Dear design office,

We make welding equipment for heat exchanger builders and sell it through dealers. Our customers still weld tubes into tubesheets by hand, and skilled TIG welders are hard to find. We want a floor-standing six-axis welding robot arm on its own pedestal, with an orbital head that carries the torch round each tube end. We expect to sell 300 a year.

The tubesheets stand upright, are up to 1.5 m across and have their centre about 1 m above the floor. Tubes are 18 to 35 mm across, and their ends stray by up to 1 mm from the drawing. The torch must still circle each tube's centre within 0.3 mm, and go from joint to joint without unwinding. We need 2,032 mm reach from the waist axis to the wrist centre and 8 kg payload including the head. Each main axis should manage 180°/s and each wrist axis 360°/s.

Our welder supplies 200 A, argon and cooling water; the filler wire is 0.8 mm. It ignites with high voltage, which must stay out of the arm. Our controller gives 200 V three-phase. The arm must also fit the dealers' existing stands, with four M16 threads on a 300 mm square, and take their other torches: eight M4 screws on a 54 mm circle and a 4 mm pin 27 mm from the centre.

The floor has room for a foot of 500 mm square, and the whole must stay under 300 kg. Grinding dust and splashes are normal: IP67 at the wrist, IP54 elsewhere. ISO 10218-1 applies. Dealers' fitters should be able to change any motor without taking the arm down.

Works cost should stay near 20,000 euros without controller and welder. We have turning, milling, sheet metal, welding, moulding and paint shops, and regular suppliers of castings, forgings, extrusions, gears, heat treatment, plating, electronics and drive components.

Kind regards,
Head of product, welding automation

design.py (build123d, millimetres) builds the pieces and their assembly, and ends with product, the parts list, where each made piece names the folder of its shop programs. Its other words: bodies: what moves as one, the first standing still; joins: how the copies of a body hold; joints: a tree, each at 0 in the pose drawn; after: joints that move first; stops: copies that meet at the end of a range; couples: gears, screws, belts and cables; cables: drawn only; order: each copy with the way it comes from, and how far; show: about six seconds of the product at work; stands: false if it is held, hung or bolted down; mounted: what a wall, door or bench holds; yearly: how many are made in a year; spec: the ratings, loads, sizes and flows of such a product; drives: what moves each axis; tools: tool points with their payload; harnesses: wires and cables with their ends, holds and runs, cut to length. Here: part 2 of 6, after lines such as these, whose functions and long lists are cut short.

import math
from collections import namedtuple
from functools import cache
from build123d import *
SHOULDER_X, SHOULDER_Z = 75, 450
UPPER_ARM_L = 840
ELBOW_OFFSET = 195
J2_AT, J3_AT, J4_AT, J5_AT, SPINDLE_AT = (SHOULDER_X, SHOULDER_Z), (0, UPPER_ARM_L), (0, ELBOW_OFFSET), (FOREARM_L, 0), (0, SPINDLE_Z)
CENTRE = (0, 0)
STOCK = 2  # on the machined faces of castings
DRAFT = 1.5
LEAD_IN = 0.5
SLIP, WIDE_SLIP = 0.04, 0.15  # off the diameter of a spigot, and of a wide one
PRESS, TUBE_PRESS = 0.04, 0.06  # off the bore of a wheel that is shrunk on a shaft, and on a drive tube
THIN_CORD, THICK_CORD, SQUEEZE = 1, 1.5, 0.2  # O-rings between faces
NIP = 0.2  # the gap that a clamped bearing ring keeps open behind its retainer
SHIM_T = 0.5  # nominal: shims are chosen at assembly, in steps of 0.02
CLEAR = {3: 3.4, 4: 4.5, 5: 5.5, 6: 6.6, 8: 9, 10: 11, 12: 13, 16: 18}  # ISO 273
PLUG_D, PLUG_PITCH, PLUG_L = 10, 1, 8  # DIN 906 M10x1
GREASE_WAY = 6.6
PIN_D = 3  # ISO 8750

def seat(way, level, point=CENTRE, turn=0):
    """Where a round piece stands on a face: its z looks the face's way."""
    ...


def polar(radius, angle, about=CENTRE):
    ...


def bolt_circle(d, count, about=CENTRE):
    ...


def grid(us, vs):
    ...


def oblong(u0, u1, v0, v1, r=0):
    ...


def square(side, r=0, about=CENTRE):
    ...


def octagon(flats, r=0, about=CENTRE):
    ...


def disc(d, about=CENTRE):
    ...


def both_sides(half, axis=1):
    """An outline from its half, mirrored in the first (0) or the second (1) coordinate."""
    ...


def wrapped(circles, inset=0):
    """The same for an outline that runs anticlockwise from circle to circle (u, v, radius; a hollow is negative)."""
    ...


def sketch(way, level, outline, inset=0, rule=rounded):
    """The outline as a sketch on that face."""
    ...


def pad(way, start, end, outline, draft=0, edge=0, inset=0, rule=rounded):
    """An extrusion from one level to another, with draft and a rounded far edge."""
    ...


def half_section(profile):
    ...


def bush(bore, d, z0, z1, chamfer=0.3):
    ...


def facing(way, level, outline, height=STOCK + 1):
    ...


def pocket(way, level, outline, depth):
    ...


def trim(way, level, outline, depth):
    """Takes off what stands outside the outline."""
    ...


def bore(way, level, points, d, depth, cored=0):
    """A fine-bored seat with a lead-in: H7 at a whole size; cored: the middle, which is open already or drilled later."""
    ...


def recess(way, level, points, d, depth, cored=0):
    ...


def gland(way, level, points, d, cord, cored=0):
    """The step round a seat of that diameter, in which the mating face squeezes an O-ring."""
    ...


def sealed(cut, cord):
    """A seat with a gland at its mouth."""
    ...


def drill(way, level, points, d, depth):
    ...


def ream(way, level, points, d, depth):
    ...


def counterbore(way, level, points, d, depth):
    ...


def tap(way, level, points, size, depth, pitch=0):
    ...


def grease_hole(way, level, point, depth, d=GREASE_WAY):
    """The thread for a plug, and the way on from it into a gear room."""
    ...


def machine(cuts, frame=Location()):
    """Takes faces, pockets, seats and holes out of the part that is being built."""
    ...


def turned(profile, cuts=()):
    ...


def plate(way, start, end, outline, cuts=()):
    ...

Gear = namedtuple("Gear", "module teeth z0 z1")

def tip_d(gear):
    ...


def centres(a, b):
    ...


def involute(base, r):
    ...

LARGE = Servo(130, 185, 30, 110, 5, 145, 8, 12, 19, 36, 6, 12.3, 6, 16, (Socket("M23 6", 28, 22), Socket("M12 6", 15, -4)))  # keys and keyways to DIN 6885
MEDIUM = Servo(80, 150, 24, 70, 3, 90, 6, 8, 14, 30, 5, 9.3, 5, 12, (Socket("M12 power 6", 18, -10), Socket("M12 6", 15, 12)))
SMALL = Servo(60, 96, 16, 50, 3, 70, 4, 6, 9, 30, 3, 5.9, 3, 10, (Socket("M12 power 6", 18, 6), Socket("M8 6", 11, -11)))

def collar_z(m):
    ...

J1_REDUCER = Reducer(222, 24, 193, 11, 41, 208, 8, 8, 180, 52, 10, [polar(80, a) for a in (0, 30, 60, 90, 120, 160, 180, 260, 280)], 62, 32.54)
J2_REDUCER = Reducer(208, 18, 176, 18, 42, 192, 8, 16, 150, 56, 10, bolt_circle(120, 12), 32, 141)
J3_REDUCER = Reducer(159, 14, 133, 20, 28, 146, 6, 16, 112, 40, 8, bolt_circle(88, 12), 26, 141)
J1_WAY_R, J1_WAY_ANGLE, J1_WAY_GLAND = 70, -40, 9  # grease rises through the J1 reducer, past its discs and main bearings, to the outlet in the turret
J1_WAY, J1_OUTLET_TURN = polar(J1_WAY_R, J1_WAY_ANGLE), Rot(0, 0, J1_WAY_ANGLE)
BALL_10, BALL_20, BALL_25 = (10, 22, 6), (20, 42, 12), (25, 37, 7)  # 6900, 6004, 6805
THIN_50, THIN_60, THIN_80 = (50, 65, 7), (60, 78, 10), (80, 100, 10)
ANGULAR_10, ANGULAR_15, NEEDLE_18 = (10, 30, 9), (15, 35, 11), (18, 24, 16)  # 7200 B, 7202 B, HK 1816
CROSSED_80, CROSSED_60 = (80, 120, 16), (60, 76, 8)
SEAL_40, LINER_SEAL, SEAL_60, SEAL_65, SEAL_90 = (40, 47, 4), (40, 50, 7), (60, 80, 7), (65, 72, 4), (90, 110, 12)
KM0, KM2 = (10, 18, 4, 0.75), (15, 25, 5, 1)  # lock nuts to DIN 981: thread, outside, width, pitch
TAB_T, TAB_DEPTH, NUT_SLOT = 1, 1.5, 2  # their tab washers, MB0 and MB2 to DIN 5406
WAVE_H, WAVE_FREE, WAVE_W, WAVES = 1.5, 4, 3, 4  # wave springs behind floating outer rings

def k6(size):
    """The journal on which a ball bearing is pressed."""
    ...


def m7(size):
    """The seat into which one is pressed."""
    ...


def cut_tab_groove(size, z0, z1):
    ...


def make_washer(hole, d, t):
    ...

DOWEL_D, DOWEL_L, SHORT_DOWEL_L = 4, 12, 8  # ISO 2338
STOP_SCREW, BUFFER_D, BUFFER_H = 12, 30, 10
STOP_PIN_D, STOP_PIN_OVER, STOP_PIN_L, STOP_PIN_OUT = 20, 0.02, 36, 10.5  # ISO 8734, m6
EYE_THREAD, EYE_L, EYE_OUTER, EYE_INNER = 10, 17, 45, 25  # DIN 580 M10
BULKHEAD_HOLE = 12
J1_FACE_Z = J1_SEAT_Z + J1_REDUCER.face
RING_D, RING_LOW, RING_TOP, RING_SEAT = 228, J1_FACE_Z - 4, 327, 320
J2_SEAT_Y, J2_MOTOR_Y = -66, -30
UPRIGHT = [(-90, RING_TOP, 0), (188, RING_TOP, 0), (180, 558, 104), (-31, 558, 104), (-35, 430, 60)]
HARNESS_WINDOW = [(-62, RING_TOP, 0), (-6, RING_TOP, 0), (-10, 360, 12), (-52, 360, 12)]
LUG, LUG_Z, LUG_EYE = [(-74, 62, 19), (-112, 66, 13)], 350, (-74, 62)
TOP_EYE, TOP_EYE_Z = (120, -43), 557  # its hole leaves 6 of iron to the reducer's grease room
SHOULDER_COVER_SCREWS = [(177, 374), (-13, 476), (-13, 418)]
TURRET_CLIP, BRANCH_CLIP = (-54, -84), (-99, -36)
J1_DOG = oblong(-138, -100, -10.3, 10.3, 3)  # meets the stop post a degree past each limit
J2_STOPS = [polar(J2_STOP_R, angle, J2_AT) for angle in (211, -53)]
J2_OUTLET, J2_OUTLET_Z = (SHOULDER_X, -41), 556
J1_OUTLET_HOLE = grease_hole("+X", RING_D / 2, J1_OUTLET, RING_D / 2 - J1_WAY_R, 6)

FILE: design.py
TURRET_CUTS = [
    facing("-Z", RING_LOW, disc(320)),
    bore("-Z", RING_LOW, [CENTRE], J1_REDUCER.carrier, 4, 84),
    drill("-Z", J1_FACE_Z, J1_REDUCER.out_holes, CLEAR[10], RING_SEAT - J1_FACE_Z),
    gland("-Z", J1_FACE_Z, [J1_WAY], J1_WAY_GLAND, THICK_CORD),
    drill("-Z", J1_FACE_Z, [J1_WAY], GREASE_WAY, 13.5),
    tap("-Z", RING_LOW, [TURRET_CLIP, BRANCH_CLIP], 6, 29),
    counterbore("+Z", RING_TOP + 7, J1_REDUCER.out_holes, 20, RING_TOP + 7 - RING_SEAT),
    counterbore("+Z", TOP_EYE_Z + 6, [TOP_EYE], 30, 6),
    counterbore("+Z", J2_OUTLET_Z + 3, [J2_OUTLET], 14, 3),
    *grease_hole("+Z", J2_OUTLET_Z, J2_OUTLET, 42, 6),
    counterbore("+Z", LUG_Z + 2, [LUG_EYE], 30, 2),
    tap("+Z", TOP_EYE_Z, [TOP_EYE], EYE_THREAD, EYE_L + 2.5),
    tap("+Z", LUG_Z, [LUG_EYE], EYE_THREAD, EYE_L + 2.5),
    facing("-Y", J2_SEAT_Y, oblong(-110, 210, RING_TOP + 6, 580, 10), 7),
    bore("-Y", J2_SEAT_Y, [J2_AT], J2_REDUCER.spigot, J2_REDUCER.spigot_l + 1, 50),
    tap("-Y", J2_SEAT_Y, bolt_circle(J2_REDUCER.circle, J2_REDUCER.count, J2_AT), 8, 15),
    drill("-Y", J2_SEAT_Y + J2_REDUCER.spigot_l + 1, [(SHOULDER_X, J2_OUTLET_Z - 38)], GREASE_WAY, 7),
    ream("-Y", J2_SEAT_Y, J2_STOPS, STOP_PIN_D, STOP_PIN_L - STOP_PIN_OUT),
    facing("+Y", J2_MOTOR_Y, oblong(-50, 260, RING_TOP + 2, 630, 32), 7),
    *sealed(bore("+Y", J2_MOTOR_Y, [J2_AT], LARGE.pilot, LARGE.pilot_h + 1, 50), THICK_CORD),
    tap("+Y", J2_MOTOR_Y, bolt_circle(LARGE.circle, 4, J2_AT), 8, 10),
    tap("+Y", J2_MOTOR_Y, SHOULDER_COVER_SCREWS, 5, 12),
]


@cache
def turret_skin():
    with BuildPart() as skin:
        extrude(sketch("+Y", J2_SEAT_Y - 8, UPRIGHT), 52)
        extrude(sketch("+X", -100, [(J2_SEAT_Y - 6, RING_TOP, 0), (J2_MOTOR_Y + 6, RING_TOP, 0), (J2_MOTOR_Y + STOCK, 560, 0), (J2_SEAT_Y - STOCK, 560, 0)]), 300, mode=Mode.INTERSECT)
        add(pad("-Z", RING_TOP, RING_LOW - STOCK, disc(RING_D), DRAFT))
        add(pad("-Z", RING_TOP, RING_LOW - STOCK, J1_DOG, DRAFT))
        add(pad("+Z", RING_TOP, LUG_Z + STOCK, LUG, 3, 2, rule=wrapped))
        add(pad("+Z", 510, TOP_EYE_Z + STOCK, disc(28, TOP_EYE), DRAFT))
    return skin.part


@cache
def turret_room():
    depth = J2_REDUCER.spigot_l + 1 - STOCK
    with BuildPart() as room:
        add(seat("+Y", J2_SEAT_Y, J2_AT) * turned([(0, -30), (170, -30), (170, depth, 3), (50, depth), (50, 66), (0, 66)]))
        add(pad("+Y", J2_SEAT_Y - 20, J2_MOTOR_Y + 20, HARNESS_WINDOW))
        add(pad("+Z", RING_LOW - 25, RING_TOP + 22, disc(84), edge=16))
    return room.part


def make_turret():
    with BuildPart() as turret:
        add(turret_skin())
        add(turret_room(), mode=Mode.SUBTRACT)
        machine(TURRET_CUTS)
        machine(J1_OUTLET_HOLE, J1_OUTLET_TURN)
    return turret.part


# Covers are lofted through outlines at rising y, and rounded at the far end; a plan view may blend a corner further.
Cover = namedtuple("Cover", "rim wall stations edge screws screw notches plan", defaults=[None])
EAR_T, EAR_ROOM = 6, 58
SHOULDER_COVER = Cover(J2_MOTOR_Y, 5, [
    (J2_MOTOR_Y - STOCK, [(-8, 396, 20), (84, 332, 20), (172, 332, 16), (174, 550, 84), (-8, 550, 70)]),
    (18, [(-5, 396, 20), (85, 333.5, 20), (169, 333.5, 20), (171, 546, 76), (-5, 546, 62)]),
    (162, [(7, 394, 22), (94, 337, 22), (146, 337, 26), (146, 522, 30), (7, 522, 26)])], 14, SHOULDER_COVER_SCREWS, 5, [pocket("-Y", J2_MOTOR_Y, oblong(10, 62, 342, 392, 8), 26)],
    [(-40, -70, 0), (186, -70, 0), (148, 164, 46), (-40, 164, 0)])


def cover_body(cover, wall=0):
    (first, root), *middle, (last, end) = cover.stations
    with BuildPart() as body:
        loft([sketch("+Y", y, outline, wall) for y, outline in [(first - 25, root)] * bool(wall) + [(first, root), *middle, (last - 1.2 * wall, end)]], ruled=True)
        if cover.edge:
            fillet(body.faces().sort_by(Axis.Y)[-1].edges(), cover.edge - wall)
        if cover.plan:
            extrude(sketch("+Z", 0, cover.plan, wall), 2 * SHOULDER_Z, mode=Mode.INTERSECT)
    return body.part


def cover_skin(cover):
    middle = sketch("+Z", 0, cover.stations[0][1]).center()
    with BuildPart() as skin:
        add(cover_body(cover))
        for p in cover.screws:
            root = Vector(p) + (middle - Vector(p)).normalized() * 14
            add(pad("+Y", cover.rim - STOCK, cover.rim + EAR_T + STOCK, [(*p, cover.screw + 3.5), (root.X, root.Y, cover.screw + 5)], DRAFT, rule=wrapped))
    return skin.part


def cover_room(cover):
    with BuildPart() as room:
        add(cover_body(cover, cover.wall))
        add([pad("+Y", cover.rim - STOCK, cover.rim + EAR_ROOM, disc(2 * cover.screw + 8, p)) for p in cover.screws], mode=Mode.SUBTRACT)
    return room.part


def cover_cuts(cover):
    xs, zs = zip(*[p[:2] for p in cover.stations[0][1]])
    return [facing("-Y", cover.rim, oblong(min(xs) - 40, max(xs) + 40, min(zs) - 40, max(zs) + 40, 34)),
            drill("-Y", cover.rim, cover.screws, CLEAR[cover.screw], EAR_T + STOCK),
            counterbore("+Y", cover.rim + EAR_ROOM, cover.screws, 2 * cover.screw, EAR_ROOM - EAR_T)] + cover.notches


def make_cover(cover):
    with BuildPart() as shell:
        add(cover_skin(cover))
        add(cover_room(cover), mode=Mode.SUBTRACT)
        machine(cover_cuts(cover))
    return shell.part


def make_shoulder_cover():
    return make_cover(SHOULDER_COVER)


# ---------------------------------------------------------------- upper arm
ARM_INNER, ARM_PARTING, ARM_OUTER, ARM_WALL = -78, -94, -146, 8
ARM_OUTLINE = [(0, 0, 114), (118, 135, -60), (1524, 480, -1500), (124, 732, -80), (*J3_AT, 80), (1791, 500, 1900), (-136, 115, -60)]
ARM_HOLE, ARM_HOLE_D = (-32, 687), 52
ARM_BACK_HOLES = [(-32, 300), (-42, 520)]
ARM_PADS = [[(-66, 645), (-76, 596)], [(-72, 252), (-66, 202)]]
ARM_PAD_H = 3
J3_LUG = [(*polar(r, angle, J3_AT), 4) for r, angle in ((88, -103), (114, -103), (114, -71), (88, -71))]
J2_LUG = [(*polar(r, angle), 4) for r, angle in ((109, 99), (156, 100), (156, 112), (109, 113))]  # a stop pin sinks into it at half the force that would shear it off
ARM_CLIP_Y = ARM_OUTER - 1
HARNESS_CLIPS, CONDUIT_CLIPS = [(-18, 240), (-38, 440), (-34, 640)], [(-42, 275), (-42, 415), (-40, 615)]
ARM_EARTH = (-30, 257.5)
J3_SEAT_Y, J3_MOTOR_Y = -48, -10
J2_FACE_Y, J3_FACE_Y = J2_SEAT_Y - J2_REDUCER.face, J3_SEAT_Y - J3_REDUCER.face
J2_BOLT_Y, J3_BOLT_Y = J2_FACE_Y - 13, J3_FACE_Y - 16
J3_BOLTS = [(x, UPPER_ARM_L + z) for x, z in J3_REDUCER.out_holes]
J2_WASHER, J3_WASHER = (10.5, 25, 4), (8.4, 21, 4)  # DIN 7349, hardened: they spread the bolts' 45 and 28 kN to under 120 MPa on the casting
ARM_GLAND = 44  # round the reducers' grease ways
UPPER_ARM_CUTS = [
    recess("+Y", ARM_INNER + 1, [CENTRE], J2_REDUCER.d + 4, 17, 140),
    recess("+Y", ARM_INNER - 16, [CENTRE], J2_REDUCER.spigot + 4, 16, 140),
    bore("+Y", ARM_INNER - 32, [CENTRE], J2_REDUCER.carrier, ARM_INNER - 32 - J2_FACE_Y, 32),
    bore("+Y", ARM_INNER, [J3_AT], J3_REDUCER.carrier, ARM_INNER - J3_FACE_Y, 32),
    gland("+Y", J2_FACE_Y, [CENTRE], ARM_GLAND, THICK_CORD, 32),
    gland("+Y", J3_FACE_Y, [J3_AT], ARM_GLAND, THICK_CORD, 32),
    tap("+Y", ARM_INNER + ARM_PAD_H, ARM_PADS[0] + ARM_PADS[1], 6, 14),
    counterbore("-Y", ARM_OUTER - 1, J2_REDUCER.out_holes, J2_WASHER[1] + 1, J2_BOLT_Y - ARM_OUTER + 1),
    drill("-Y", J2_BOLT_Y, J2_REDUCER.out_holes, CLEAR[10], 14),
    counterbore("-Y", J3_BOLT_Y - 5, J3_BOLTS, J3_WASHER[1] + 1, 5),
    drill("-Y", J3_BOLT_Y, J3_BOLTS, CLEAR[8], 17),
    tap("-Y", ARM_CLIP_Y, HARNESS_CLIPS + CONDUIT_CLIPS + [ARM_EARTH], 6, 12),
]
GREASE_POCKETS = [drill("+Y", J2_FACE_Y + STOCK, [CENTRE], 18, STOCK + 1), drill("+Y", ARM_INNER, [J3_AT], 18, ARM_INNER - J3_FACE_Y + 1)]
GREASE_HOLES = [tap("-Y", ARM_OUTER, [CENTRE], PLUG_D, 28, PLUG_PITCH), tap("-Y", J3_BOLT_Y - STOCK, [J3_AT], PLUG_D, 28, PLUG_PITCH)]


def arm_body(wall=0):
    with BuildPart() as body:
        add(pad("+Y", ARM_PARTING, ARM_INNER - wall, ARM_OUTLINE, DRAFT, 5 if wall else 7, wall, wrapped))
        add(pad("-Y", ARM_PARTING, ARM_OUTER + wall, ARM_OUTLINE, DRAFT, 40 - wall, wall, wrapped))
    return body.part


@cache
def upper_arm_skin():
    with BuildPart() as skin:
        add(arm_body())
        add([pad("+Y", ARM_INNER - 1, ARM_INNER + ARM_PAD_H, [(*p, 12) for p in ends], 15, 1, rule=wrapped) for ends in ARM_PADS])
        add([pad("+Y", ARM_INNER - 1, ARM_INNER + height, lug, 3, 1) for lug, height in ((J2_LUG, 10), (J3_LUG, 12))])
        add([pad("-Y", ARM_OUTER + 2, ARM_CLIP_Y, [(*a, 11), (*b, 11)], 15, rule=wrapped) for a, b in zip(HARNESS_CLIPS, CONDUIT_CLIPS)])
        add(pad("+Y", ARM_OUTER - 1, J3_BOLT_Y - STOCK, disc(118, J3_AT), 3, 4), mode=Mode.SUBTRACT)
    return skin.part


@cache
def upper_arm_room():
    with BuildPart() as room:
        add(arm_body(ARM_WALL))
        add([pad("-Y", ARM_INNER, ARM_OUTER, hub) for hub in (disc(232), disc(136, J3_AT), oblong(-120, 120, UPPER_ARM_L - 30, UPPER_ARM_L + 100))], mode=Mode.SUBTRACT)
        add(pad("+Y", ARM_PARTING, ARM_INNER + 20, disc(ARM_HOLE_D, ARM_HOLE)))
        add([pad("-Y", ARM_PARTING - 20, ARM_OUTER - 20, disc(36, p)) for p in ARM_BACK_HOLES])
    return room.part


def make_upper_arm():
    with BuildPart() as arm:
        add(upper_arm_skin())
        add(upper_arm_room(), mode=Mode.SUBTRACT)
        machine(UPPER_ARM_CUTS + GREASE_POCKETS + GREASE_HOLES)
    return arm.part


def make_core_plug():
    """A cupped polyethylene plug in the arm's core hole."""
    return turned([(0, -16), (ARM_HOLE_D - 1, -16), (ARM_HOLE_D + 0.8, -ARM_WALL - 1), (ARM_HOLE_D, -ARM_WALL - 0.1), (ARM_HOLE_D, 0), (ARM_HOLE_D + 3, 0), (ARM_HOLE_D + 3, 1), (ARM_HOLE_D - 4, 1), (ARM_HOLE_D - 6, -14), (0, -14)])


# ---------------------------------------------------------------- elbow
ELBOW_FRONT, ELBOW_WALL, NECK_LEFT, NECK_RIGHT, MOTOR_BOX_Y = 253, 7, 52, -40, 100
CHIN_X, NECK_LOW, NECK_TOP, CHIN_ANGLE = 88, -60, 64, 33
CHIN = Pos(CHIN_X, 0, NECK_LOW) * Rot(0, -CHIN_ANGLE, 0)  # the neck's slanted underside
NECK = [(-58, NECK_LOW, 30), (CHIN_X, NECK_LOW, 60), (ELBOW_FRONT + STOCK, NECK_LOW + (ELBOW_FRONT + STOCK - CHIN_X) * math.tan(math.radians(CHIN_ANGLE)), 24),
        (ELBOW_FRONT + STOCK, 150, 12), (104, 150, 12), (98, 80, 20), (50, NECK_TOP + STOCK, 20), (-58, NECK_TOP + STOCK, 26)]
CHIN_PLATE, CHIN_WINDOW, CHIN_PLATE_T = oblong(30, 184, -36, 46, 8), oblong(70, 166, -22, 32, 10), 3.04
CHIN_SCREWS, AIR_OUTLET, TOOL_SOCKET = grid((38, 176), (-29, 39)), (140, 12), (104, 12)
CHIN_CUTS = [facing("-Z", STOCK, oblong(-40, 240, -42, 90, 10)), tap("-Z", STOCK, CHIN_SCREWS, 4, 12)]
CHIN_FACE = STOCK - CHIN_PLATE_T
CHIN_PLATE_CUTS = [drill("-Z", CHIN_FACE, CHIN_SCREWS, CLEAR[4], CHIN_PLATE_T), tap("-Z", CHIN_FACE, [AIR_OUTLET, TOOL_SOCKET], BULKHEAD_HOLE, 6, 1)]
GEAR_PLATE_X, GEAR_PLATE_T = 154, 14
WRIST_MOTOR_X = GEAR_PLATE_X - GEAR_PLATE_T
J5_WHEEL, J6_WHEEL = Gear(1, 110, 172.5, 182.5), Gear(1, 110, 157, 169)
J5_PINION, J6_PINION = Gear(1, 22, 30, 44), Gear(1, 22, 16, 30.5)
WRIST_MOTOR_ANGLE = 28  # to each side of straight down
J5_MOTOR_AT, J6_MOTOR_AT = (polar(centres(J5_WHEEL, J5_PINION), side * WRIST_MOTOR_ANGLE - 90, J4_AT) for side in (1, -1))
J4_MOTOR_AT, J4_SEAT_Y, J4_MOTOR_Y = (193, ELBOW_OFFSET - 34), 73, 89
J4_SHOULDER = ELBOW_FRONT - 3  # the retainer's spigot clamps the bearing's split outer ring here
J4_BEARING_X = J4_SHOULDER - CROSSED_80[2]
GEAR_PLATE = [(-63, 96.5, 18), (63, 96.5, 18), (63, 258, 26), (-63, 258, 26)]
GEAR_PLATE_SCREWS = [(-47, 242), (47, 242), (-46, 102), (0, 102), (46, 102)]
ELBOW_COVER = Cover(NECK_LEFT, 4, [
    (NECK_LEFT - STOCK, [(-51, -52, 14), (72, -52, 14), (112, 53, 12), (-51, 53, 14)]),
    (150, [(-45, -46, 12), (70, -49, 12), (106, 45, 12), (-45, 48, 12)])], 7, [(40, 57), (10, -55), (95, -10)], 4, [])
FACET_SCREWS = [(84, 204), (245, 140), (128, 56)]
FACET_COVER = Cover(MOTOR_BOX_Y, 4, [
    (MOTOR_BOX_Y - STOCK, [(122, 46, 8), (166, 41, 8), (248, 72, 8), (254, 140, 8), (229, 211, 8), (114, 233, 8), (71, 210, 8), (82, 96, 8)]),
    (MOTOR_BOX_Y + 12, [(123, 47, 8), (166, 42, 8), (247, 73, 8), (253, 140, 8), (228, 210, 8), (114, 232, 8), (73, 209, 8), (83, 97, 8)]),
    (192, [(166, 92, 5), (200, 85, 5), (237, 78, 5), (242, 122, 5), (212, 199, 5), (160, 199, 5), (139, 195, 5), (155, 103, 5)])], 0, FACET_SCREWS, 4,
    [pocket("+Y", MOTOR_BOX_Y + EAR_ROOM + 14, oblong(240.5, 275, 133.5, 146.5, 6.5), EAR_ROOM - 4)])
MOTOR_BOX = FACET_COVER.stations[0][1]
CABLE_WINDOW = oblong(-22, 42, 56, 110, 12)
FRONT_CLIPS = [(-32, 66), (-32, 110)]
PLATE_DOWELS = [(-26, 102), (26, 102)]
SIDE_PAD, SIDE_PAD_HOLES = [(108, -26, 6), (124, -26, 6), (156, 6, 6), (150, 30, 6), (128, 30, 6)], [(138, 22), (140, 2), (118, -16)]
JUNCTION_X, JUNCTION_Y, JUNCTION_H, JUNCTION_HOLES = -22, 14, 34, grid((0,), (-25, 25))
JUNCTION_SCREWS = [(JUNCTION_X + x, JUNCTION_Y + y) for x, y in JUNCTION_HOLES]
ELBOW_PLUG, ELBOW_TOP, GEAR_CASE_SIDE = (178, 0), 305, 73
TOP_BOSS, TOP_BOSS_Y, TOP_BOSS_HOLE = oblong(163, 179, 283, 303, 6), 55, (171, 291)  # for the user's equipment
J4_OUTLET = (180, 136)
J3_OUTLET, J3_OUTLET_X = (-19, 0), -83
J3_STOP, J3_STOP_Y = polar(102, 24.5), -64
ELBOW_CUTS = [
    facing("-Y", J3_STOP_Y, disc(50, J3_STOP)),
    tap("-Y", J3_STOP_Y, [J3_STOP], STOP_SCREW, 23),
    facing("-Y", J3_SEAT_Y, disc(J3_REDUCER.d + 7)),
    bore("-Y", J3_SEAT_Y, [CENTRE], J3_REDUCER.spigot, J3_REDUCER.spigot_l + 2, 40),
    tap("-Y", J3_SEAT_Y, bolt_circle(J3_REDUCER.circle, J3_REDUCER.count), 6, 14),
    drill("-Y", J3_SEAT_Y + J3_REDUCER.spigot_l + 2, [(-46, 0)], GREASE_WAY, 8),
    facing("+Y", MOTOR_BOX_Y, oblong(30, 290, 5, 275, 34)),
    facing("+Y", NECK_LEFT, [(-76, -76, 10), (86, -76, 10), (118, 40, 10), (92, 76, 10), (-76, 76, 10)]),
    facing("+Y", J3_MOTOR_Y, square(MEDIUM.frame + 4, 8)),
    *sealed(recess("+Y", J3_MOTOR_Y, [CENTRE], MEDIUM.pilot, MEDIUM.pilot_h + 1, 40), THIN_CORD),
    tap("+Y", J3_MOTOR_Y, bolt_circle(MEDIUM.circle, 4), 6, 10),
    facing("+Y", J4_SEAT_Y, square(SMALL.frame + 3, 8, J4_MOTOR_AT), MOTOR_BOX_Y - J4_SEAT_Y),
    *sealed(bore("+Y", J4_SEAT_Y, [J4_MOTOR_AT], SMALL.pilot, 11), THIN_CORD),
    recess("+Y", J4_SEAT_Y - 11, [J4_MOTOR_AT], 44, 8),
    drill("+Y", J4_SEAT_Y - 19, [J4_MOTOR_AT], 23, 30),
    tap("+Y", J4_SEAT_Y, bolt_circle(SMALL.circle, 4, J4_MOTOR_AT), 4, 9.5),
    tap("+Y", MOTOR_BOX_Y, FACET_COVER.screws, 4, 9),
    tap("+Y", NECK_LEFT, ELBOW_COVER.screws, 4, 9),
    tap("+Y", NECK_LEFT + 4, SIDE_PAD_HOLES, 5, 7),
    facing("+X", ELBOW_FRONT, oblong(-110, 135, 10, 305, 34)),
    *sealed(bore("+X", ELBOW_FRONT + NIP, [J4_AT], CROSSED_80[1], ELBOW_FRONT + NIP - J4_BEARING_X, 102), THICK_CORD),
    recess("+X", J4_BEARING_X, [J4_AT], 108, 10, 102),
    tap("+X", ELBOW_FRONT, bolt_circle(132, 8, J4_AT), 5, 11),
    tap("+X", ELBOW_FRONT, FRONT_CLIPS, 6, 12),
    facing("-X", GEAR_PLATE_X, [(-64, 95.5, 18), (64, 95.5, 18), (64, 259, 26), (-64, 259, 26)]),
    recess("-X", GEAR_PLATE_X, [J5_MOTOR_AT, J6_MOTOR_AT], 30, 38),
    facing("+Z", NECK_TOP, oblong(-46, 2, JUNCTION_Y - 34, 62, 8), 18),
    tap("+Z", NECK_TOP, JUNCTION_SCREWS, 5, 9),
    *grease_hole("+Z", ELBOW_TOP, ELBOW_PLUG, 54),
    *grease_hole("-Y", -GEAR_CASE_SIDE, J4_OUTLET, 30),
]
ELBOW_DEEP_HOLES = [tap("-X", GEAR_PLATE_X, GEAR_PLATE_SCREWS, 5, 9), drill("-X", GEAR_PLATE_X, PLATE_DOWELS, DOWEL_D, 7.5)]  # the dowel holes are reamed to their floor
ELBOW_JIG_HOLES = [*grease_hole("-X", J3_OUTLET_X, J3_OUTLET, 40, 5), tap("+Y", TOP_BOSS_Y, [TOP_BOSS_HOLE], 5, 9)]


def gear_case_section(top, bottom, r):
    """Across the J4 housing: faceted on top, chamfered below."""
    return both_sides([(55, bottom, r), (GEAR_CASE_SIDE, bottom + 14, r), (GEAR_CASE_SIDE, top - 52, r), (38, top, r)], 0)


def gear_case_round(flats, r):
    ring = octagon(flats, r, J4_AT)
    return ring[6:] + ring[:6]


@cache
def elbow_skin():
    with BuildPart() as skin:
        add(pad("+Y", 0, NECK_LEFT + STOCK, NECK, DRAFT, 3))
        add(pad("-Y", 0, NECK_RIGHT, NECK, DRAFT, 3))
        add(pad("+Y", J3_SEAT_Y - STOCK, -18, disc(J3_REDUCER.d + 3), 0, 10))
        loft([sketch("+X", x, outline) for x, outline in ((100, gear_case_section(ELBOW_TOP, 84, 10)), (188, gear_case_section(ELBOW_TOP, 84, 10)),
                                                          (ELBOW_FRONT + STOCK + 0.5, gear_case_round(2 * GEAR_CASE_SIDE, 66)))], ruled=True)
        add(pad("+Y", 20, MOTOR_BOX_Y + STOCK, MOTOR_BOX, 1.2, inset=-1.7))
        add(pad("+Y", NECK_LEFT - 4, NECK_LEFT + 4, SIDE_PAD, 10))
        add(pad("+Y", 30, TOP_BOSS_Y, TOP_BOSS, DRAFT))
        add(pad("-Y", NECK_RIGHT + 2, J3_STOP_Y - STOCK, disc(BUFFER_D + 3, J3_STOP), 3))
        add(pad("-X", -52, J3_OUTLET_X, disc(20, J3_OUTLET)))
    return skin.part


@cache
def elbow_room():
    with BuildPart() as room:
        add(pad("+Y", NECK_RIGHT + ELBOW_WALL, NECK_LEFT - ELBOW_WALL, [(82, -44, 6), (96, -44, 20), (240, 50, 16), (240, 120, 8), (200, 120, 8), (170, 112, 8), (168, 78, 8), (100, 70, 8), (76, 61, 8)]))
        add(pad("+Y", J3_MOTOR_Y + STOCK, NECK_LEFT - ELBOW_WALL, oblong(50, 94, -42, 46, 8)))  # the J3 motor's cables
        add(pad("+Y", J3_MOTOR_Y + STOCK, NECK_LEFT + 25, [(-47, -47, 8), (65, -47, 8), (99, 47, 8), (-47, 47, 8)]))  # J3 motor
        add(seat("+Y", J3_SEAT_Y) * turned([(0, -25), (J3_REDUCER.spigot - 6, -25), (J3_REDUCER.spigot - 6, 20, 3), (40, 20), (40, 45), (0, 45)]))  # J3 reducer
        add(pad("+Y", J4_SEAT_Y + STOCK, MOTOR_BOX_Y + 25, MOTOR_BOX, inset=ELBOW_WALL))  # J4 motor
        add(pad("+Y", 30, MOTOR_BOX_Y, [(172, 58, 8), (226, 80, 8), (226, 116, 8), (172, 108, 8)]))  # its cables
        add(pad("+Y", 56, MOTOR_BOX_Y, oblong(174, 212, 90, 127, 8)))
        add([pad("+Y", J4_SEAT_Y, MOTOR_BOX_Y + STOCK, disc(16, p)) for p in FACET_COVER.screws], mode=Mode.SUBTRACT)
        add(pad("+X", 40, GEAR_PLATE_X - STOCK, gear_case_section(ELBOW_TOP, 84, 10), inset=ELBOW_WALL))  # J5 and J6 motors
        add(pad("+X", 40, 97, oblong(0, 80, 86, 260, 4)))
        add(seat("+X", 0, J4_AT) * turned([(0, WRIST_MOTOR_X), (117, WRIST_MOTOR_X), (117, J4_BEARING_X - 8, 2), (102, J4_BEARING_X - 8), (102, ELBOW_FRONT + 25), (0, ELBOW_FRONT + 25)]))  # gears
        add(pad("+Z", 40, 100, oblong(62, 136, NECK_RIGHT + ELBOW_WALL, NECK_LEFT - ELBOW_WALL, 10)))  # cables to J5 and J6
        add(pad("+X", 230, ELBOW_FRONT + 25, CABLE_WINDOW))
        add(CHIN * pad("-Z", 20, -25, CHIN_WINDOW))
    return room.part


def make_elbow_housing():
    with BuildPart() as housing:
        add(elbow_skin())
        add(elbow_room(), mode=Mode.SUBTRACT)
        machine(ELBOW_CUTS + ELBOW_DEEP_HOLES + ELBOW_JIG_HOLES)
        machine(CHIN_CUTS, CHIN)
    return housing.part


def make_chin_plate():
    return plate("-Z", STOCK, CHIN_FACE, CHIN_PLATE, CHIN_PLATE_CUTS)


def make_junction():
    """An angled central connector for current, gas, water and signals."""
    with BuildPart() as junction:
        add(pad("+Z", 0, 5, oblong(-12, 12, -31, 31, 6)))
        add(pad("+Z", 0, 26, square(36, 5), edge=2))
        with BuildSketch(Plane.XY.offset(26)):
            RegularPolygon(17, 8, major_radius=False)
        extrude(amount=JUNCTION_H - 26)
        machine([drill("+Z", 5, JUNCTION_HOLES, CLEAR[5], 5)])
    return junction.part


def make_elbow_cover():
    return make_cover(ELBOW_COVER)


def make_facet_cover():
    return make_cover(FACET_COVER)


# ---------------------------------------------------------------- forearm: round pieces have the forearm's x as their z
FOREARM_D, FOREARM_BORE, TUBE_START, TUBE_END = 120, 112, 280, 674
SPIGOT_D, SPIGOT_L, STUD_D, STUD_L, STUD_THREAD, STUDS = 113, 12, 5, 408, 14, bolt_circle(104, 8)
SPIGOT_X, SPIGOT_PLAY, TUBE_DOWEL_IN, NOTCH_L = TUBE_END - SPIGOT_L, 0.1, 5, 6.5
TUBE_DOWELS = (TUBE_START + DOWEL_D, TUBE_END - DOWEL_D)
BAND_X, BAND_W, BAND_T, BAND_BORE = 661, 20, 0.91, FOREARM_D + 0.1
SHAFT_GEAR = Gear(1, 52, 0, 12)
J5_FRONT_GEAR, J6_FRONT_GEAR = Gear(1, 88, 730, 742), Gear(1, 88, 750, 762)
GEARS_X = (J5_FRONT_GEAR.z1 + J6_FRONT_GEAR.z0) / 2
SHAFT_Z = 17
SHAFT_Y = -math.sqrt(centres(SHAFT_GEAR, J5_FRONT_GEAR) ** 2 - SHAFT_Z ** 2)
J5_SHAFT_AT, J6_SHAFT_AT = SHAFTS_AT = [(SHAFT_Y, SHAFT_Z), (SHAFT_Y, -SHAFT_Z)]
CHAMBER_D, CHAMBER_X, MOUTH_X, BEAM_END, BEAM_INNER, BEAM_JOINT, BEAM_OUTER, BLOCK_FLOOR = 94, 766, 796, 968, -36, -78, -96, -50
# x, far side, half height, far corners' radius
SLEEVE_ROWS = [(TUBE_END - STOCK, -60, 60, 59), (TUBE_END + 1, -60, 60, 59), (684, -65, 60, 50), (696, -73, 60, 36), (712, -74, 60, 20), (850, -74, 60, 20), (BEAM_END + STOCK, -74, 47, 9)]
MOUTH = [(846, 90, 0), (838, 30, 40), (880, -18, 60), (940, BEAM_INNER, 80), (BEAM_END + 30, BEAM_INNER, 0), (BEAM_END + 30, 90, 0)]
GEAR_POCKET = [(706, -30, 8), (719, -46, 8), (794, -46, 8), (794, 46, 8), (719, 46, 8), (706, 30, 8)]
BEAM_COVER = both_sides([(937.5, 43, 10), (850, 50, 100), (716, 52, 14), (694, 28, 14)])
BEAM_COVER_Y = -101
BEAM_COVER_SCREWS = [(700, 0)] + [(x, s * z) for x, z in ((806, 43), (866, 41), (924, 36)) for s in (1, -1)]
BLOCK_NEAR, BLOCK_L, BLOCK_SCREW_Z, BLOCK_DOWEL_Z = 18, 12, 37, 30  # a bearing block stands at each side of the shaft gears
BLOCK_MIDDLE = BLOCK_NEAR + BLOCK_L / 2
BLOCK_SCREWS, BLOCK_DOWELS = (grid((GEARS_X + BLOCK_MIDDLE, GEARS_X - BLOCK_MIDDLE), (-z, z)) for z in (BLOCK_SCREW_Z, BLOCK_DOWEL_Z))
WRIST_SCREWS, WRIST_DOWELS = grid((-49, -84), (-38, 38)), grid((-45,), (-22, 22))
# The liner's seal and bush share one bore, through which an anvil backs the J6 tube while its wheel and rear bearing go on. A stepped mandrel then sets both from the mouth
LINER_BUSH, LINER_SEAL_X = (*LINER_SEAL[:2], 12), CHAMBER_X + THIN_50[2] + 1  # bore, outside, length
LINER_CORE, LINER_FUNNEL = 45, 4  # the cored funnel leaves that bore its lead-in
SLEEVE_PLUG, BEAM_PLUG = (GEARS_X, -20), (860, 0)  # grease outlet and inlet of the front gears
LEAD_CLIP, LEAD_CLIP_Y = (692, 8), 62
BEAM_HOLES = grid((942,), (-32, 32))
SLEEVE_CUTS = [
    facing("-Y", BEAM_JOINT, oblong(676, 938, -70, 70, 8), BEAM_JOINT - BEAM_OUTER + 1),
    pocket("-Y", BEAM_JOINT, GEAR_POCKET, BLOCK_FLOOR - BEAM_JOINT),
    pocket("-Y", BLOCK_FLOOR, oblong(GEARS_X - BLOCK_NEAR, GEARS_X + BLOCK_NEAR, -44, 44, 8), 11),
    tap("-Y", BEAM_JOINT, BEAM_COVER_SCREWS, 4, 9),
    tap("-Y", BLOCK_FLOOR, BLOCK_SCREWS, 4, 9.5),
    ream("-Y", BLOCK_FLOOR, BLOCK_DOWELS, DOWEL_D, 6.5),
    ream("-Y", -SPIGOT_D / 2 - STOCK, [(TUBE_DOWELS[1], 0)], DOWEL_D, TUBE_DOWEL_IN + STOCK),
    facing("+X", BEAM_END, oblong(-130, 0, -80, 80, 34)),
    drill("+X", BEAM_END, SHAFTS_AT, 12, 42),
    counterbore("+X", BEAM_END, SHAFTS_AT, 21, 7),
    tap("+X", BEAM_END, WRIST_SCREWS, 5, 12),
    ream("+X", BEAM_END, WRIST_DOWELS, DOWEL_D, 6.5),
    tap("+Y", LEAD_CLIP_Y, [LEAD_CLIP], 6, 10),
    tap("+Y", BEAM_INNER + 1, BEAM_HOLES, 6, 8),
]
SLEEVE_BORES = [
    facing("-X", SPIGOT_X, disc(150)),
    bore("-X", CHAMBER_X, [CENTRE], THIN_50[1], THIN_50[2], LINER_CORE),
    bore("-X", LINER_SEAL_X - 1, [CENTRE], LINER_SEAL[1], MOUTH_X - LINER_SEAL_X + 1, LINER_CORE),
    tap("-X", SPIGOT_X, STUDS, STUD_D, STUD_THREAD + 2),
]
SLEEVE_GREASE_HOLE = grease_hole("-Z", -FOREARM_D / 2, SLEEVE_PLUG, 22)


@cache
def sleeve_skin():
    with BuildPart() as skin:
        loft([sketch("+X", x, [(far, -h, r), (60, -h, h - 1), (60, h, h - 1), (far, h, r)]) for x, far, h, r in SLEEVE_ROWS], ruled=True)
        add(pad("-X", TUBE_END + 1, SPIGOT_X - STOCK, disc(SPIGOT_D + 2 * STOCK)))
        add(pad("-Y", -50, BEAM_JOINT - STOCK - 0.5, BEAM_COVER, inset=-0.5))  # the cover's rim
        add(pad("-Y", BEAM_INNER - 4, BEAM_OUTER, oblong(936, BEAM_END + STOCK + 0.5, -46, 46, 4), edge=3))
        add(pad("+Y", 50, LEAD_CLIP_Y, disc(18, LEAD_CLIP), 5))
    return skin.part

@cache
def sleeve_room():
    with BuildPart() as room:
        add(seat("+X", 0) * turned([(0, SPIGOT_X - 25), (CHAMBER_D, SPIGOT_X - 25), (CHAMBER_D, CHAMBER_X, 2), (LINER_CORE, CHAMBER_X), (LINER_CORE, MOUTH_X - LINER_FUNNEL),
                                    (LINER_CORE + 4 * LINER_FUNNEL, MOUTH_X + LINER_FUNNEL), (0, MOUTH_X + LINER_FUNNEL)]))
        add(pad("-X", 930, MOUTH_X, [(BEAM_INNER + 1, -53, 34), (53, -53, 52), (53, 53, 52), (BEAM_INNER + 1, 53, 34)], edge=8))
        add(pad("+Z", -80, 80, MOUTH))
        add(pad("+Y", BEAM_JOINT - 25, BLOCK_FLOOR - STOCK, oblong(722, 820, -30, 30, 8), edge=4))  # for the bearing blocks
        add(pad("+Y", BEAM_JOINT - 25, BEAM_INNER - 8, oblong(782, 930, -30, 30, 8), edge=4))  # channel for the shafts
        add(pad("+Y", BEAM_JOINT, 0, oblong(GEARS_X - 15, GEARS_X + 15, -28, 28, 8)))  # where the gears mesh
    return room.part


def make_sleeve():
    with BuildPart() as sleeve:
        add(sleeve_skin())
        add(sleeve_room(), mode=Mode.SUBTRACT)
        machine(SLEEVE_CUTS + SLEEVE_BORES + SLEEVE_GREASE_HOLE)
        add(seat("+X", 0) * make_washer(SPIGOT_D - SPIGOT_PLAY, 140, TUBE_END), mode=Mode.SUBTRACT)
    return sleeve.part


BEAM_COVER_SEAT = BEAM_JOINT - 6
BEAM_COVER_CUTS = [
    facing("+Y", BEAM_JOINT, oblong(660, 970, -90, 90, 34)),
    drill("+Y", BEAM_JOINT, BEAM_COVER_SCREWS, CLEAR[4], 7),
    counterbore("-Y", BEAM_COVER_Y - 1, BEAM_COVER_SCREWS, 8, BEAM_COVER_SEAT - BEAM_COVER_Y + 1),
    tap("-Y", BEAM_COVER_Y, [BEAM_PLUG], PLUG_D, PLUG_L + 3, PLUG_PITCH),
]


@cache
def beam_cover_skin():
    with BuildPart() as skin:
        loft([sketch("-Y", BEAM_JOINT + STOCK, BEAM_COVER), sketch("-Y", BEAM_JOINT - 7, BEAM_COVER, 1),
              sketch("-Y", BEAM_COVER_Y, both_sides([(930, 26, 8), (850, 32, 100), (720, 34, 8), (710, 22, 8)]))], ruled=True)
    return skin.part


@cache
def beam_cover_room():
    rim = both_sides([(926, 28, 5), (800, 33, 5), (790, 46, 5), (718, 46, 5), (708, 30, 5)])
    with BuildPart() as room:
        loft([sketch("-Y", BEAM_JOINT + 25, rim), sketch("-Y", BEAM_JOINT - 6, rim), sketch("-Y", BEAM_COVER_Y + 4, both_sides([(922, 22, 5), (800, 27, 5), (790, 32, 5), (720, 32, 5), (713, 22, 5)]))], ruled=True)
        fillet(room.faces().sort_by(Axis.Y)[0].edges(), 3)
        add(pad("+Y", BEAM_COVER_Y, BEAM_COVER_Y + PLUG_L, disc(22, BEAM_PLUG), 10), mode=Mode.SUBTRACT)
    return room.part


def make_beam_cover():
    with BuildPart() as cover:
        add(beam_cover_skin())
        add(beam_cover_room(), mode=Mode.SUBTRACT)
        machine(BEAM_COVER_CUTS)
    return cover.part


RING_SCREWS, HUB_FLANGE_X = bolt_circle(72, 8), TUBE_START - 6
FOREARM_TUBE_PROFILE = [(SPIGOT_D, TUBE_START, 0.3), (FOREARM_D, TUBE_START, 0.3), (FOREARM_D, TUBE_END, 0.3), (SPIGOT_D, TUBE_END, 0.3), (SPIGOT_D, SPIGOT_X - 1),
                        (FOREARM_BORE, SPIGOT_X - 1), (FOREARM_BORE, TUBE_START + SPIGOT_L + 1), (SPIGOT_D, TUBE_START + SPIGOT_L + 1)]
NOTCH = oblong(-FOREARM_D / 2 - 4, 4 - FOREARM_BORE / 2, -(DOWEL_D + SLIP) / 2, (DOWEL_D + SLIP) / 2)
FOREARM_TUBE_CUTS = [pocket("-Z", TUBE_START, NOTCH, NOTCH_L), pocket("+Z", TUBE_END, NOTCH, NOTCH_L)]


def make_forearm_tube():
    return turned(FOREARM_TUBE_PROFILE, FOREARM_TUBE_CUTS)


def make_stud():
    return turned(bush(0, STUD_D, -STUD_L, 0, LEAD_IN))


def make_seam_band():
    return make_washer(BAND_BORE, BAND_BORE + 2 * BAND_T, BAND_W)


J4_RETAINER_X = ELBOW_FRONT + 14
J4_RETAINER_PROFILE = [(106, J4_SHOULDER, 0.3), (CROSSED_80[1] - SLIP, J4_SHOULDER, LEAD_IN), (CROSSED_80[1] - SLIP, ELBOW_FRONT + NIP), (145, ELBOW_FRONT + NIP, LEAD_IN), (145, J4_RETAINER_X, 1),
                       (SEAL_90[1], J4_RETAINER_X, LEAD_IN), (SEAL_90[1], ELBOW_FRONT + 2), (106, ELBOW_FRONT + 2)]
J4_RETAINER_CUTS = [drill("+Z", J4_RETAINER_X, bolt_circle(132, 8), CLEAR[5], 14), counterbore("+Z", J4_RETAINER_X, bolt_circle(132, 8), 9.5, 3)]
TUBE_BEARING_X = TUBE_START + 6 - THIN_60[2]
J4_HUB_END = J4_BEARING_X - 3  # it stands out of the bearing and centres the ring gear
J4_HUB_PROFILE = [(64, J4_HUB_END, LEAD_IN), (CROSSED_80[0], J4_HUB_END, LEAD_IN), (CROSSED_80[0], J4_SHOULDER), (SEAL_90[0], J4_SHOULDER, 1), (SEAL_90[0], HUB_FLANGE_X), (FOREARM_D, HUB_FLANGE_X, LEAD_IN),
                  (FOREARM_D, TUBE_START, 0.3), (SPIGOT_D - SPIGOT_PLAY, TUBE_START), (SPIGOT_D - SPIGOT_PLAY, TUBE_START + SPIGOT_L, LEAD_IN), (94, TUBE_START + SPIGOT_L), (94, TUBE_START + 6),
                  (THIN_60[1], TUBE_START + 6, LEAD_IN), (THIN_60[1], TUBE_BEARING_X - WAVE_H), (70, TUBE_BEARING_X - WAVE_H), (70, TUBE_BEARING_X - 14), (64, TUBE_BEARING_X - 14)]
J4_HUB_CUTS = [drill("-Z", HUB_FLANGE_X, STUDS, CLEAR[STUD_D], TUBE_START + SPIGOT_L - HUB_FLANGE_X), tap("-Z", J4_HUB_END, RING_SCREWS, 4, 10)]
J4_HUB_DOWEL_HOLE = [ream("-X", -SPIGOT_D / 2, [(0, TUBE_DOWELS[0])], DOWEL_D, TUBE_DOWEL_IN)]


def make_j4_retainer():
    return turned(J4_RETAINER_PROFILE, J4_RETAINER_CUTS)


def make_j4_hub():
    return turned(J4_HUB_PROFILE, J4_HUB_CUTS + J4_HUB_DOWEL_HOLE)


# Hypoid and bevel gears are cut to this drawing by a gear maker and come as lapped pairs; shims set their mesh
# d: the pinion's pitch diameter; hand: 1 is right; inner, outer: the ring's toothed band; phase: how the pinion stands in the mesh
Hypoid = namedtuple("Hypoid", "ratio starts d pitch hand inner outer phase")
J4_HYPOID = Hypoid(70, 1, 16, 3.25, 1, 84, 106, 258)
J5_HYPOID = Hypoid(22, 2, 16, 2.9, -1, 61, 72, 97)
J6_HYPOID = Hypoid(18, 2, 11.5, 3.55, -1, 44, 54, 118)
ADDENDUM, DEDENDUM, FLANK_ANGLE = 0.9, 1.1, 25
FLANK_GAP = 0.15  # the rings' generated flanks are drawn as ruled faces, so much clear of the pinion's


def gap_half_width(h, height):
    """Of a tooth gap, at this height over the pitch face."""
    return h.pitch / 4 + height * math.tan(math.radians(FLANK_ANGLE))


def spiral_starts(h, z0, z1):
    """A high-ratio pinion's teeth, which wind round its head like a worm's."""
    lead, top = h.starts * h.pitch, ADDENDUM + 0.2
    gap = Face(Wire.make_polygon([(h.d / 2 + rise, 0, side * gap_half_width(h, rise)) for rise, side in ((-DEDENDUM, -1), (top, -1), (top, 1), (-DEDENDUM, 1))]))
    turn = Solid.sweep(gap, Wire([Edge.make_helix(lead, lead, h.d / 2, lefthand=h.hand < 0)]), is_frenet=True)
    for k in range(h.starts):
        for lap in range(math.ceil((z1 - z0 + h.pitch / 2) / lead)):
            add(Pos(0, 0, z0 + lap * lead) * Rot(0, 0, h.phase + 360 * k / h.starts) * turn, mode=Mode.SUBTRACT)


def spiral_teeth(h, face, way):
    """The ring's teeth, which run along involutes of the circle that rolls on the pinion. face: their pitch face; way: 1 if they point up."""
    count, lead, hand = h.ratio * h.starts, h.starts * h.pitch, h.hand * way
    rolling = h.ratio * lead / math.tau
    base, radii = rolling * math.cos(math.atan(lead / math.pi / h.d)), [(h.inner - 1 + (h.outer - h.inner + 2) * k / 4) / 2 for k in range(5)]
    sections = []
    for rise in (-DEDENDUM, ADDENDUM + 0.1):
        half = (gap_half_width(h, rise) + FLANK_GAP) / rolling
        left, right = ([Vector(*polar(r, math.degrees(hand * involute(base, r) + side * half)), face + way * rise) for r in radii] for side in (-1, 1))
        sections.append(Wire([Edge.make_spline(left), Edge.make_line(left[-1], right[-1]), Edge.make_spline(right[::-1]), Edge.make_line(right[0], left[0])]))
    with PolarLocations(0, count):
        add(Solid.make_loft(sections, ruled=True), mode=Mode.SUBTRACT)


J4_RING_WEB, J4_RING_RIM = J4_HUB_END - 8, 94


def make_j4_ring_gear():
    """Its rim clamps the bearing's inner ring through the shim."""
    h, rim, pilot = J4_HYPOID, J4_BEARING_X - SHIM_T, CROSSED_80[0] + SLIP
    face = J4_MOTOR_AT[0] + h.d / 2
    with BuildPart() as ring:
        revolve(half_section([(h.inner, face - ADDENDUM), (h.outer, face - ADDENDUM), (h.outer, face + 12), (J4_RING_RIM, face + 16), (J4_RING_RIM, rim), (pilot, rim, 0.3), (pilot, J4_HUB_END - NIP),
                              (63, J4_HUB_END - NIP), (63, J4_RING_WEB), (h.inner, J4_RING_WEB)]), Axis.Z)
        machine([drill("-Z", J4_RING_WEB, RING_SCREWS, CLEAR[4], 8)])
        spiral_teeth(h, face, -1)
    return ring.part


# The J4 pinion runs in a cartridge, in two bearings back to back. Its nut draws their inner rings solid against a ground spacer, which sets the preload, and a tab washer locks it.
# The motor's keyed shaft slides into the pinion and passes on torque only. All in the motor's coordinates
J4_PINION_END, J4_SPACER_L = collar_z(SMALL) + 0.5, 2
J4_PINION_BEARINGS = [J4_PINION_END + KM2[2] + TAB_T + k * (ANGULAR_15[2] + J4_SPACER_L) for k in range(2)]
J4_CARTRIDGE_T, J4_CARTRIDGE_END = J4_MOTOR_Y - J4_SEAT_Y, J4_PINION_BEARINGS[1] + ANGULAR_15[2]
J4_GLAND = gland("-Z", 0, [CENTRE], SMALL.pilot, THIN_CORD)
J4_CARTRIDGE_PROFILE = [
    (J4_GLAND.d, 0), (82, 0), (82, J4_CARTRIDGE_T), (SMALL.pilot - SLIP, J4_CARTRIDGE_T), (SMALL.pilot - SLIP, J4_CARTRIDGE_T + 10, LEAD_IN), (42, J4_CARTRIDGE_T + 10), (42, J4_CARTRIDGE_END, LEAD_IN),
    (m7(ANGULAR_15), J4_CARTRIDGE_END, LEAD_IN), (m7(ANGULAR_15), J4_PINION_BEARINGS[1]), (30, J4_PINION_BEARINGS[1]), (30, J4_PINION_BEARINGS[1] - J4_SPACER_L), (m7(ANGULAR_15), J4_PINION_BEARINGS[1] - J4_SPACER_L),
    (m7(ANGULAR_15), SMALL.pilot_h + 1, LEAD_IN), (SMALL.pilot, SMALL.pilot_h + 1), (SMALL.pilot, J4_GLAND.depth, LEAD_IN), (J4_GLAND.d, J4_GLAND.depth)]
J4_CARTRIDGE_CUTS = [trim("-Z", 0, square(SMALL.frame, SMALL.frame / 10), J4_CARTRIDGE_END), drill("-Z", 0, bolt_circle(SMALL.circle, 4), CLEAR[SMALL.screw], J4_CARTRIDGE_T)]


def make_j4_cartridge():
    return turned(J4_CARTRIDGE_PROFILE, J4_CARTRIDGE_CUTS)


def make_j4_pinion():
    collar, tip, socket, head = J4_CARTRIDGE_END + SHIM_T, 64, SMALL.shaft + SLIP, J4_HYPOID.d + 2 * ADDENDUM
    with BuildPart() as pinion:
        revolve(half_section([(socket, J4_PINION_END, 0.3), (ANGULAR_15[0], J4_PINION_END, LEAD_IN), (ANGULAR_15[0], collar), (20, collar), (20, collar + 2), (head, collar + 4), (head, tip), (0, tip),
                              (0, SMALL.shaft_l + 2), (socket, SMALL.shaft_l + 2)]), Axis.Z)
        extrude(sketch("+Z", 0, oblong(0, SMALL.keyway, -SMALL.key / 2, SMALL.key / 2)), SMALL.shaft_l, mode=Mode.SUBTRACT)
        cut_tab_groove(KM2, J4_PINION_END, J4_PINION_BEARINGS[0] + 1)
        spiral_starts(J4_HYPOID, tip - 22, tip)
    return pinion.part


# Two nested tubes take the J5 and J6 drives down the forearm, round the liner. The sleeve's bearing locates both; all outer rings slide,
# and each rear one floats against a wave spring, which takes up the tolerances and the heat of the housings
J6_REAR_X = GEAR_PLATE_X + 0.5 - THIN_50[2]
NEST_BEARING_X = J5_FRONT_GEAR.z1 - THIN_50[2]
J5_WHEEL_SEAT, J5_FRONT_HUB = 59, J5_FRONT_GEAR.z0 - 12
J5_TUBE_PROFILE = [(56, J5_WHEEL.z0), (J5_WHEEL_SEAT, J5_WHEEL.z0, LEAD_IN), (J5_WHEEL_SEAT, J5_WHEEL.z1), (k6(THIN_60), J5_WHEEL.z1), (k6(THIN_60), TUBE_START + 6), (62, TUBE_START + 6), (62, J5_FRONT_HUB),
                   (THIN_60[0], J5_FRONT_HUB), (THIN_60[0], NEST_BEARING_X - 2, LEAD_IN), (56, NEST_BEARING_X - 2)]
J6_TUBE_PROFILE = [(46, J6_REAR_X), (k6(THIN_50), J6_REAR_X, LEAD_IN), (k6(THIN_50), J6_WHEEL.z1), (52, J6_WHEEL.z1), (52, NEST_BEARING_X), (k6(THIN_50), NEST_BEARING_X),
                   (k6(THIN_50), CHAMBER_X + THIN_50[2], LEAD_IN), (46, CHAMBER_X + THIN_50[2])]
# The liner is pressed into the gear plate; in front, its turned journal runs in the sleeve's seal and bush
LINER_D, LINER_BORE, LINER_SEAT, LINER_SHOULDER, LINER_JOURNAL, LINER_BUSH_PLAY = 42, 36, 41, J6_REAR_X - WAVE_H, LINER_BUSH[0] - SLIP, 0.1
LINER_PROFILE = [(LINER_BORE, WRIST_MOTOR_X, 1.5), (LINER_SEAT, WRIST_MOTOR_X, LEAD_IN), (LINER_SEAT, LINER_SHOULDER), (LINER_D, LINER_SHOULDER), (LINER_D, CHAMBER_X), (LINER_JOURNAL, CHAMBER_X + 2),
                 (LINER_JOURNAL, MOUTH_X - 2), (LINER_JOURNAL - 1.4, MOUTH_X), (LINER_BORE, MOUTH_X, 0.8)]
J5_WHEEL_PROFILE = [(J5_WHEEL_SEAT - TUBE_PRESS, J5_WHEEL.z0, LEAD_IN), (tip_d(J5_WHEEL), J5_WHEEL.z0), (tip_d(J5_WHEEL), J5_WHEEL.z1), (J5_WHEEL_SEAT - TUBE_PRESS, J5_WHEEL.z1, 0.2)]
J6_WHEEL_PROFILE = [(THIN_50[0] - TUBE_PRESS, J6_REAR_X + THIN_50[2], LEAD_IN), (55, J6_REAR_X + THIN_50[2]), (55, J6_WHEEL.z0), (tip_d(J6_WHEEL), J6_WHEEL.z0), (tip_d(J6_WHEEL), J6_WHEEL.z1), (THIN_50[0] - TUBE_PRESS, J6_WHEEL.z1, 0.3)]
J5_FRONT_PROFILE = [(THIN_60[0] - TUBE_PRESS, J5_FRONT_HUB, 0.3), (72, J5_FRONT_HUB, LEAD_IN), (72, J5_FRONT_GEAR.z0), (tip_d(J5_FRONT_GEAR), J5_FRONT_GEAR.z0), (tip_d(J5_FRONT_GEAR), J5_FRONT_GEAR.z1),
                    (THIN_50[1], J5_FRONT_GEAR.z1, LEAD_IN), (THIN_50[1], NEST_BEARING_X), (THIN_60[0] - TUBE_PRESS, NEST_BEARING_X)]
J6_FRONT_PROFILE = [(THIN_50[0] - TUBE_PRESS, J5_FRONT_GEAR.z1, LEAD_IN), (56, J5_FRONT_GEAR.z1), (56, J6_FRONT_GEAR.z0), (tip_d(J6_FRONT_GEAR), J6_FRONT_GEAR.z0), (tip_d(J6_FRONT_GEAR), J6_FRONT_GEAR.z1),
                    (56, J6_FRONT_GEAR.z1), (56, CHAMBER_X), (THIN_50[0] - TUBE_PRESS, CHAMBER_X, LEAD_IN)]

# Each drive shaft carries its gear and a spacer between two bearings, whose outer rings float in the blocks; the hypoid pinion holds it endwise
SHAFT_D, TAIL_D, SPACER_D, SHAFT_START, SHAFT_END, END_FLOAT = BALL_10[0], 9, 12, GEARS_X - BLOCK_NEAR - 8, 900, 0.5
HUB_D, HUB_PIN_Z, HUB_END, HUB_BACK = 18, GEARS_X - J5_FRONT_GEAR.z0, 19, GEARS_X - BLOCK_NEAR - J5_FRONT_GEAR.z0
SHAFT_GEAR_PROFILE = [(SHAFT_D, HUB_BACK, 0.3), (13, HUB_BACK), (13, 0), (tip_d(SHAFT_GEAR), 0), (tip_d(SHAFT_GEAR), SHAFT_GEAR.z1), (HUB_D, SHAFT_GEAR.z1), (HUB_D, HUB_END, LEAD_IN), (SHAFT_D, HUB_END, 0.3)]
SHAFT_GEAR_CUTS = [drill("+X", HUB_D / 2, [(0, HUB_PIN_Z)], PIN_D, HUB_D)]
SPACER_L = HUB_PIN_Z + BLOCK_NEAR - HUB_END
COUPLING_PIN, COUPLING_HALF = 10, 18
COUPLING_PROFILE = bush(TAIL_D, HUB_D, -COUPLING_HALF, COUPLING_HALF, 0.3)
COUPLING_CUTS = [drill("+X", HUB_D / 2, [(0, -COUPLING_PIN), (0, COUPLING_PIN)], PIN_D, HUB_D)]
DRIVE_SHAFT_PROFILE = [(0, SHAFT_START), (k6(BALL_10), SHAFT_START, LEAD_IN), (k6(BALL_10), SHAFT_END - COUPLING_HALF), (TAIL_D - SLIP / 2, SHAFT_END - COUPLING_HALF), (TAIL_D - SLIP / 2, SHAFT_END - 0.5, LEAD_IN), (0, SHAFT_END - 0.5)]
DRIVE_SHAFT_CUTS = [drill("+X", SHAFT_D / 2 + 1, [(0, GEARS_X), (0, SHAFT_END - COUPLING_PIN)], PIN_D, SHAFT_D + 2)]
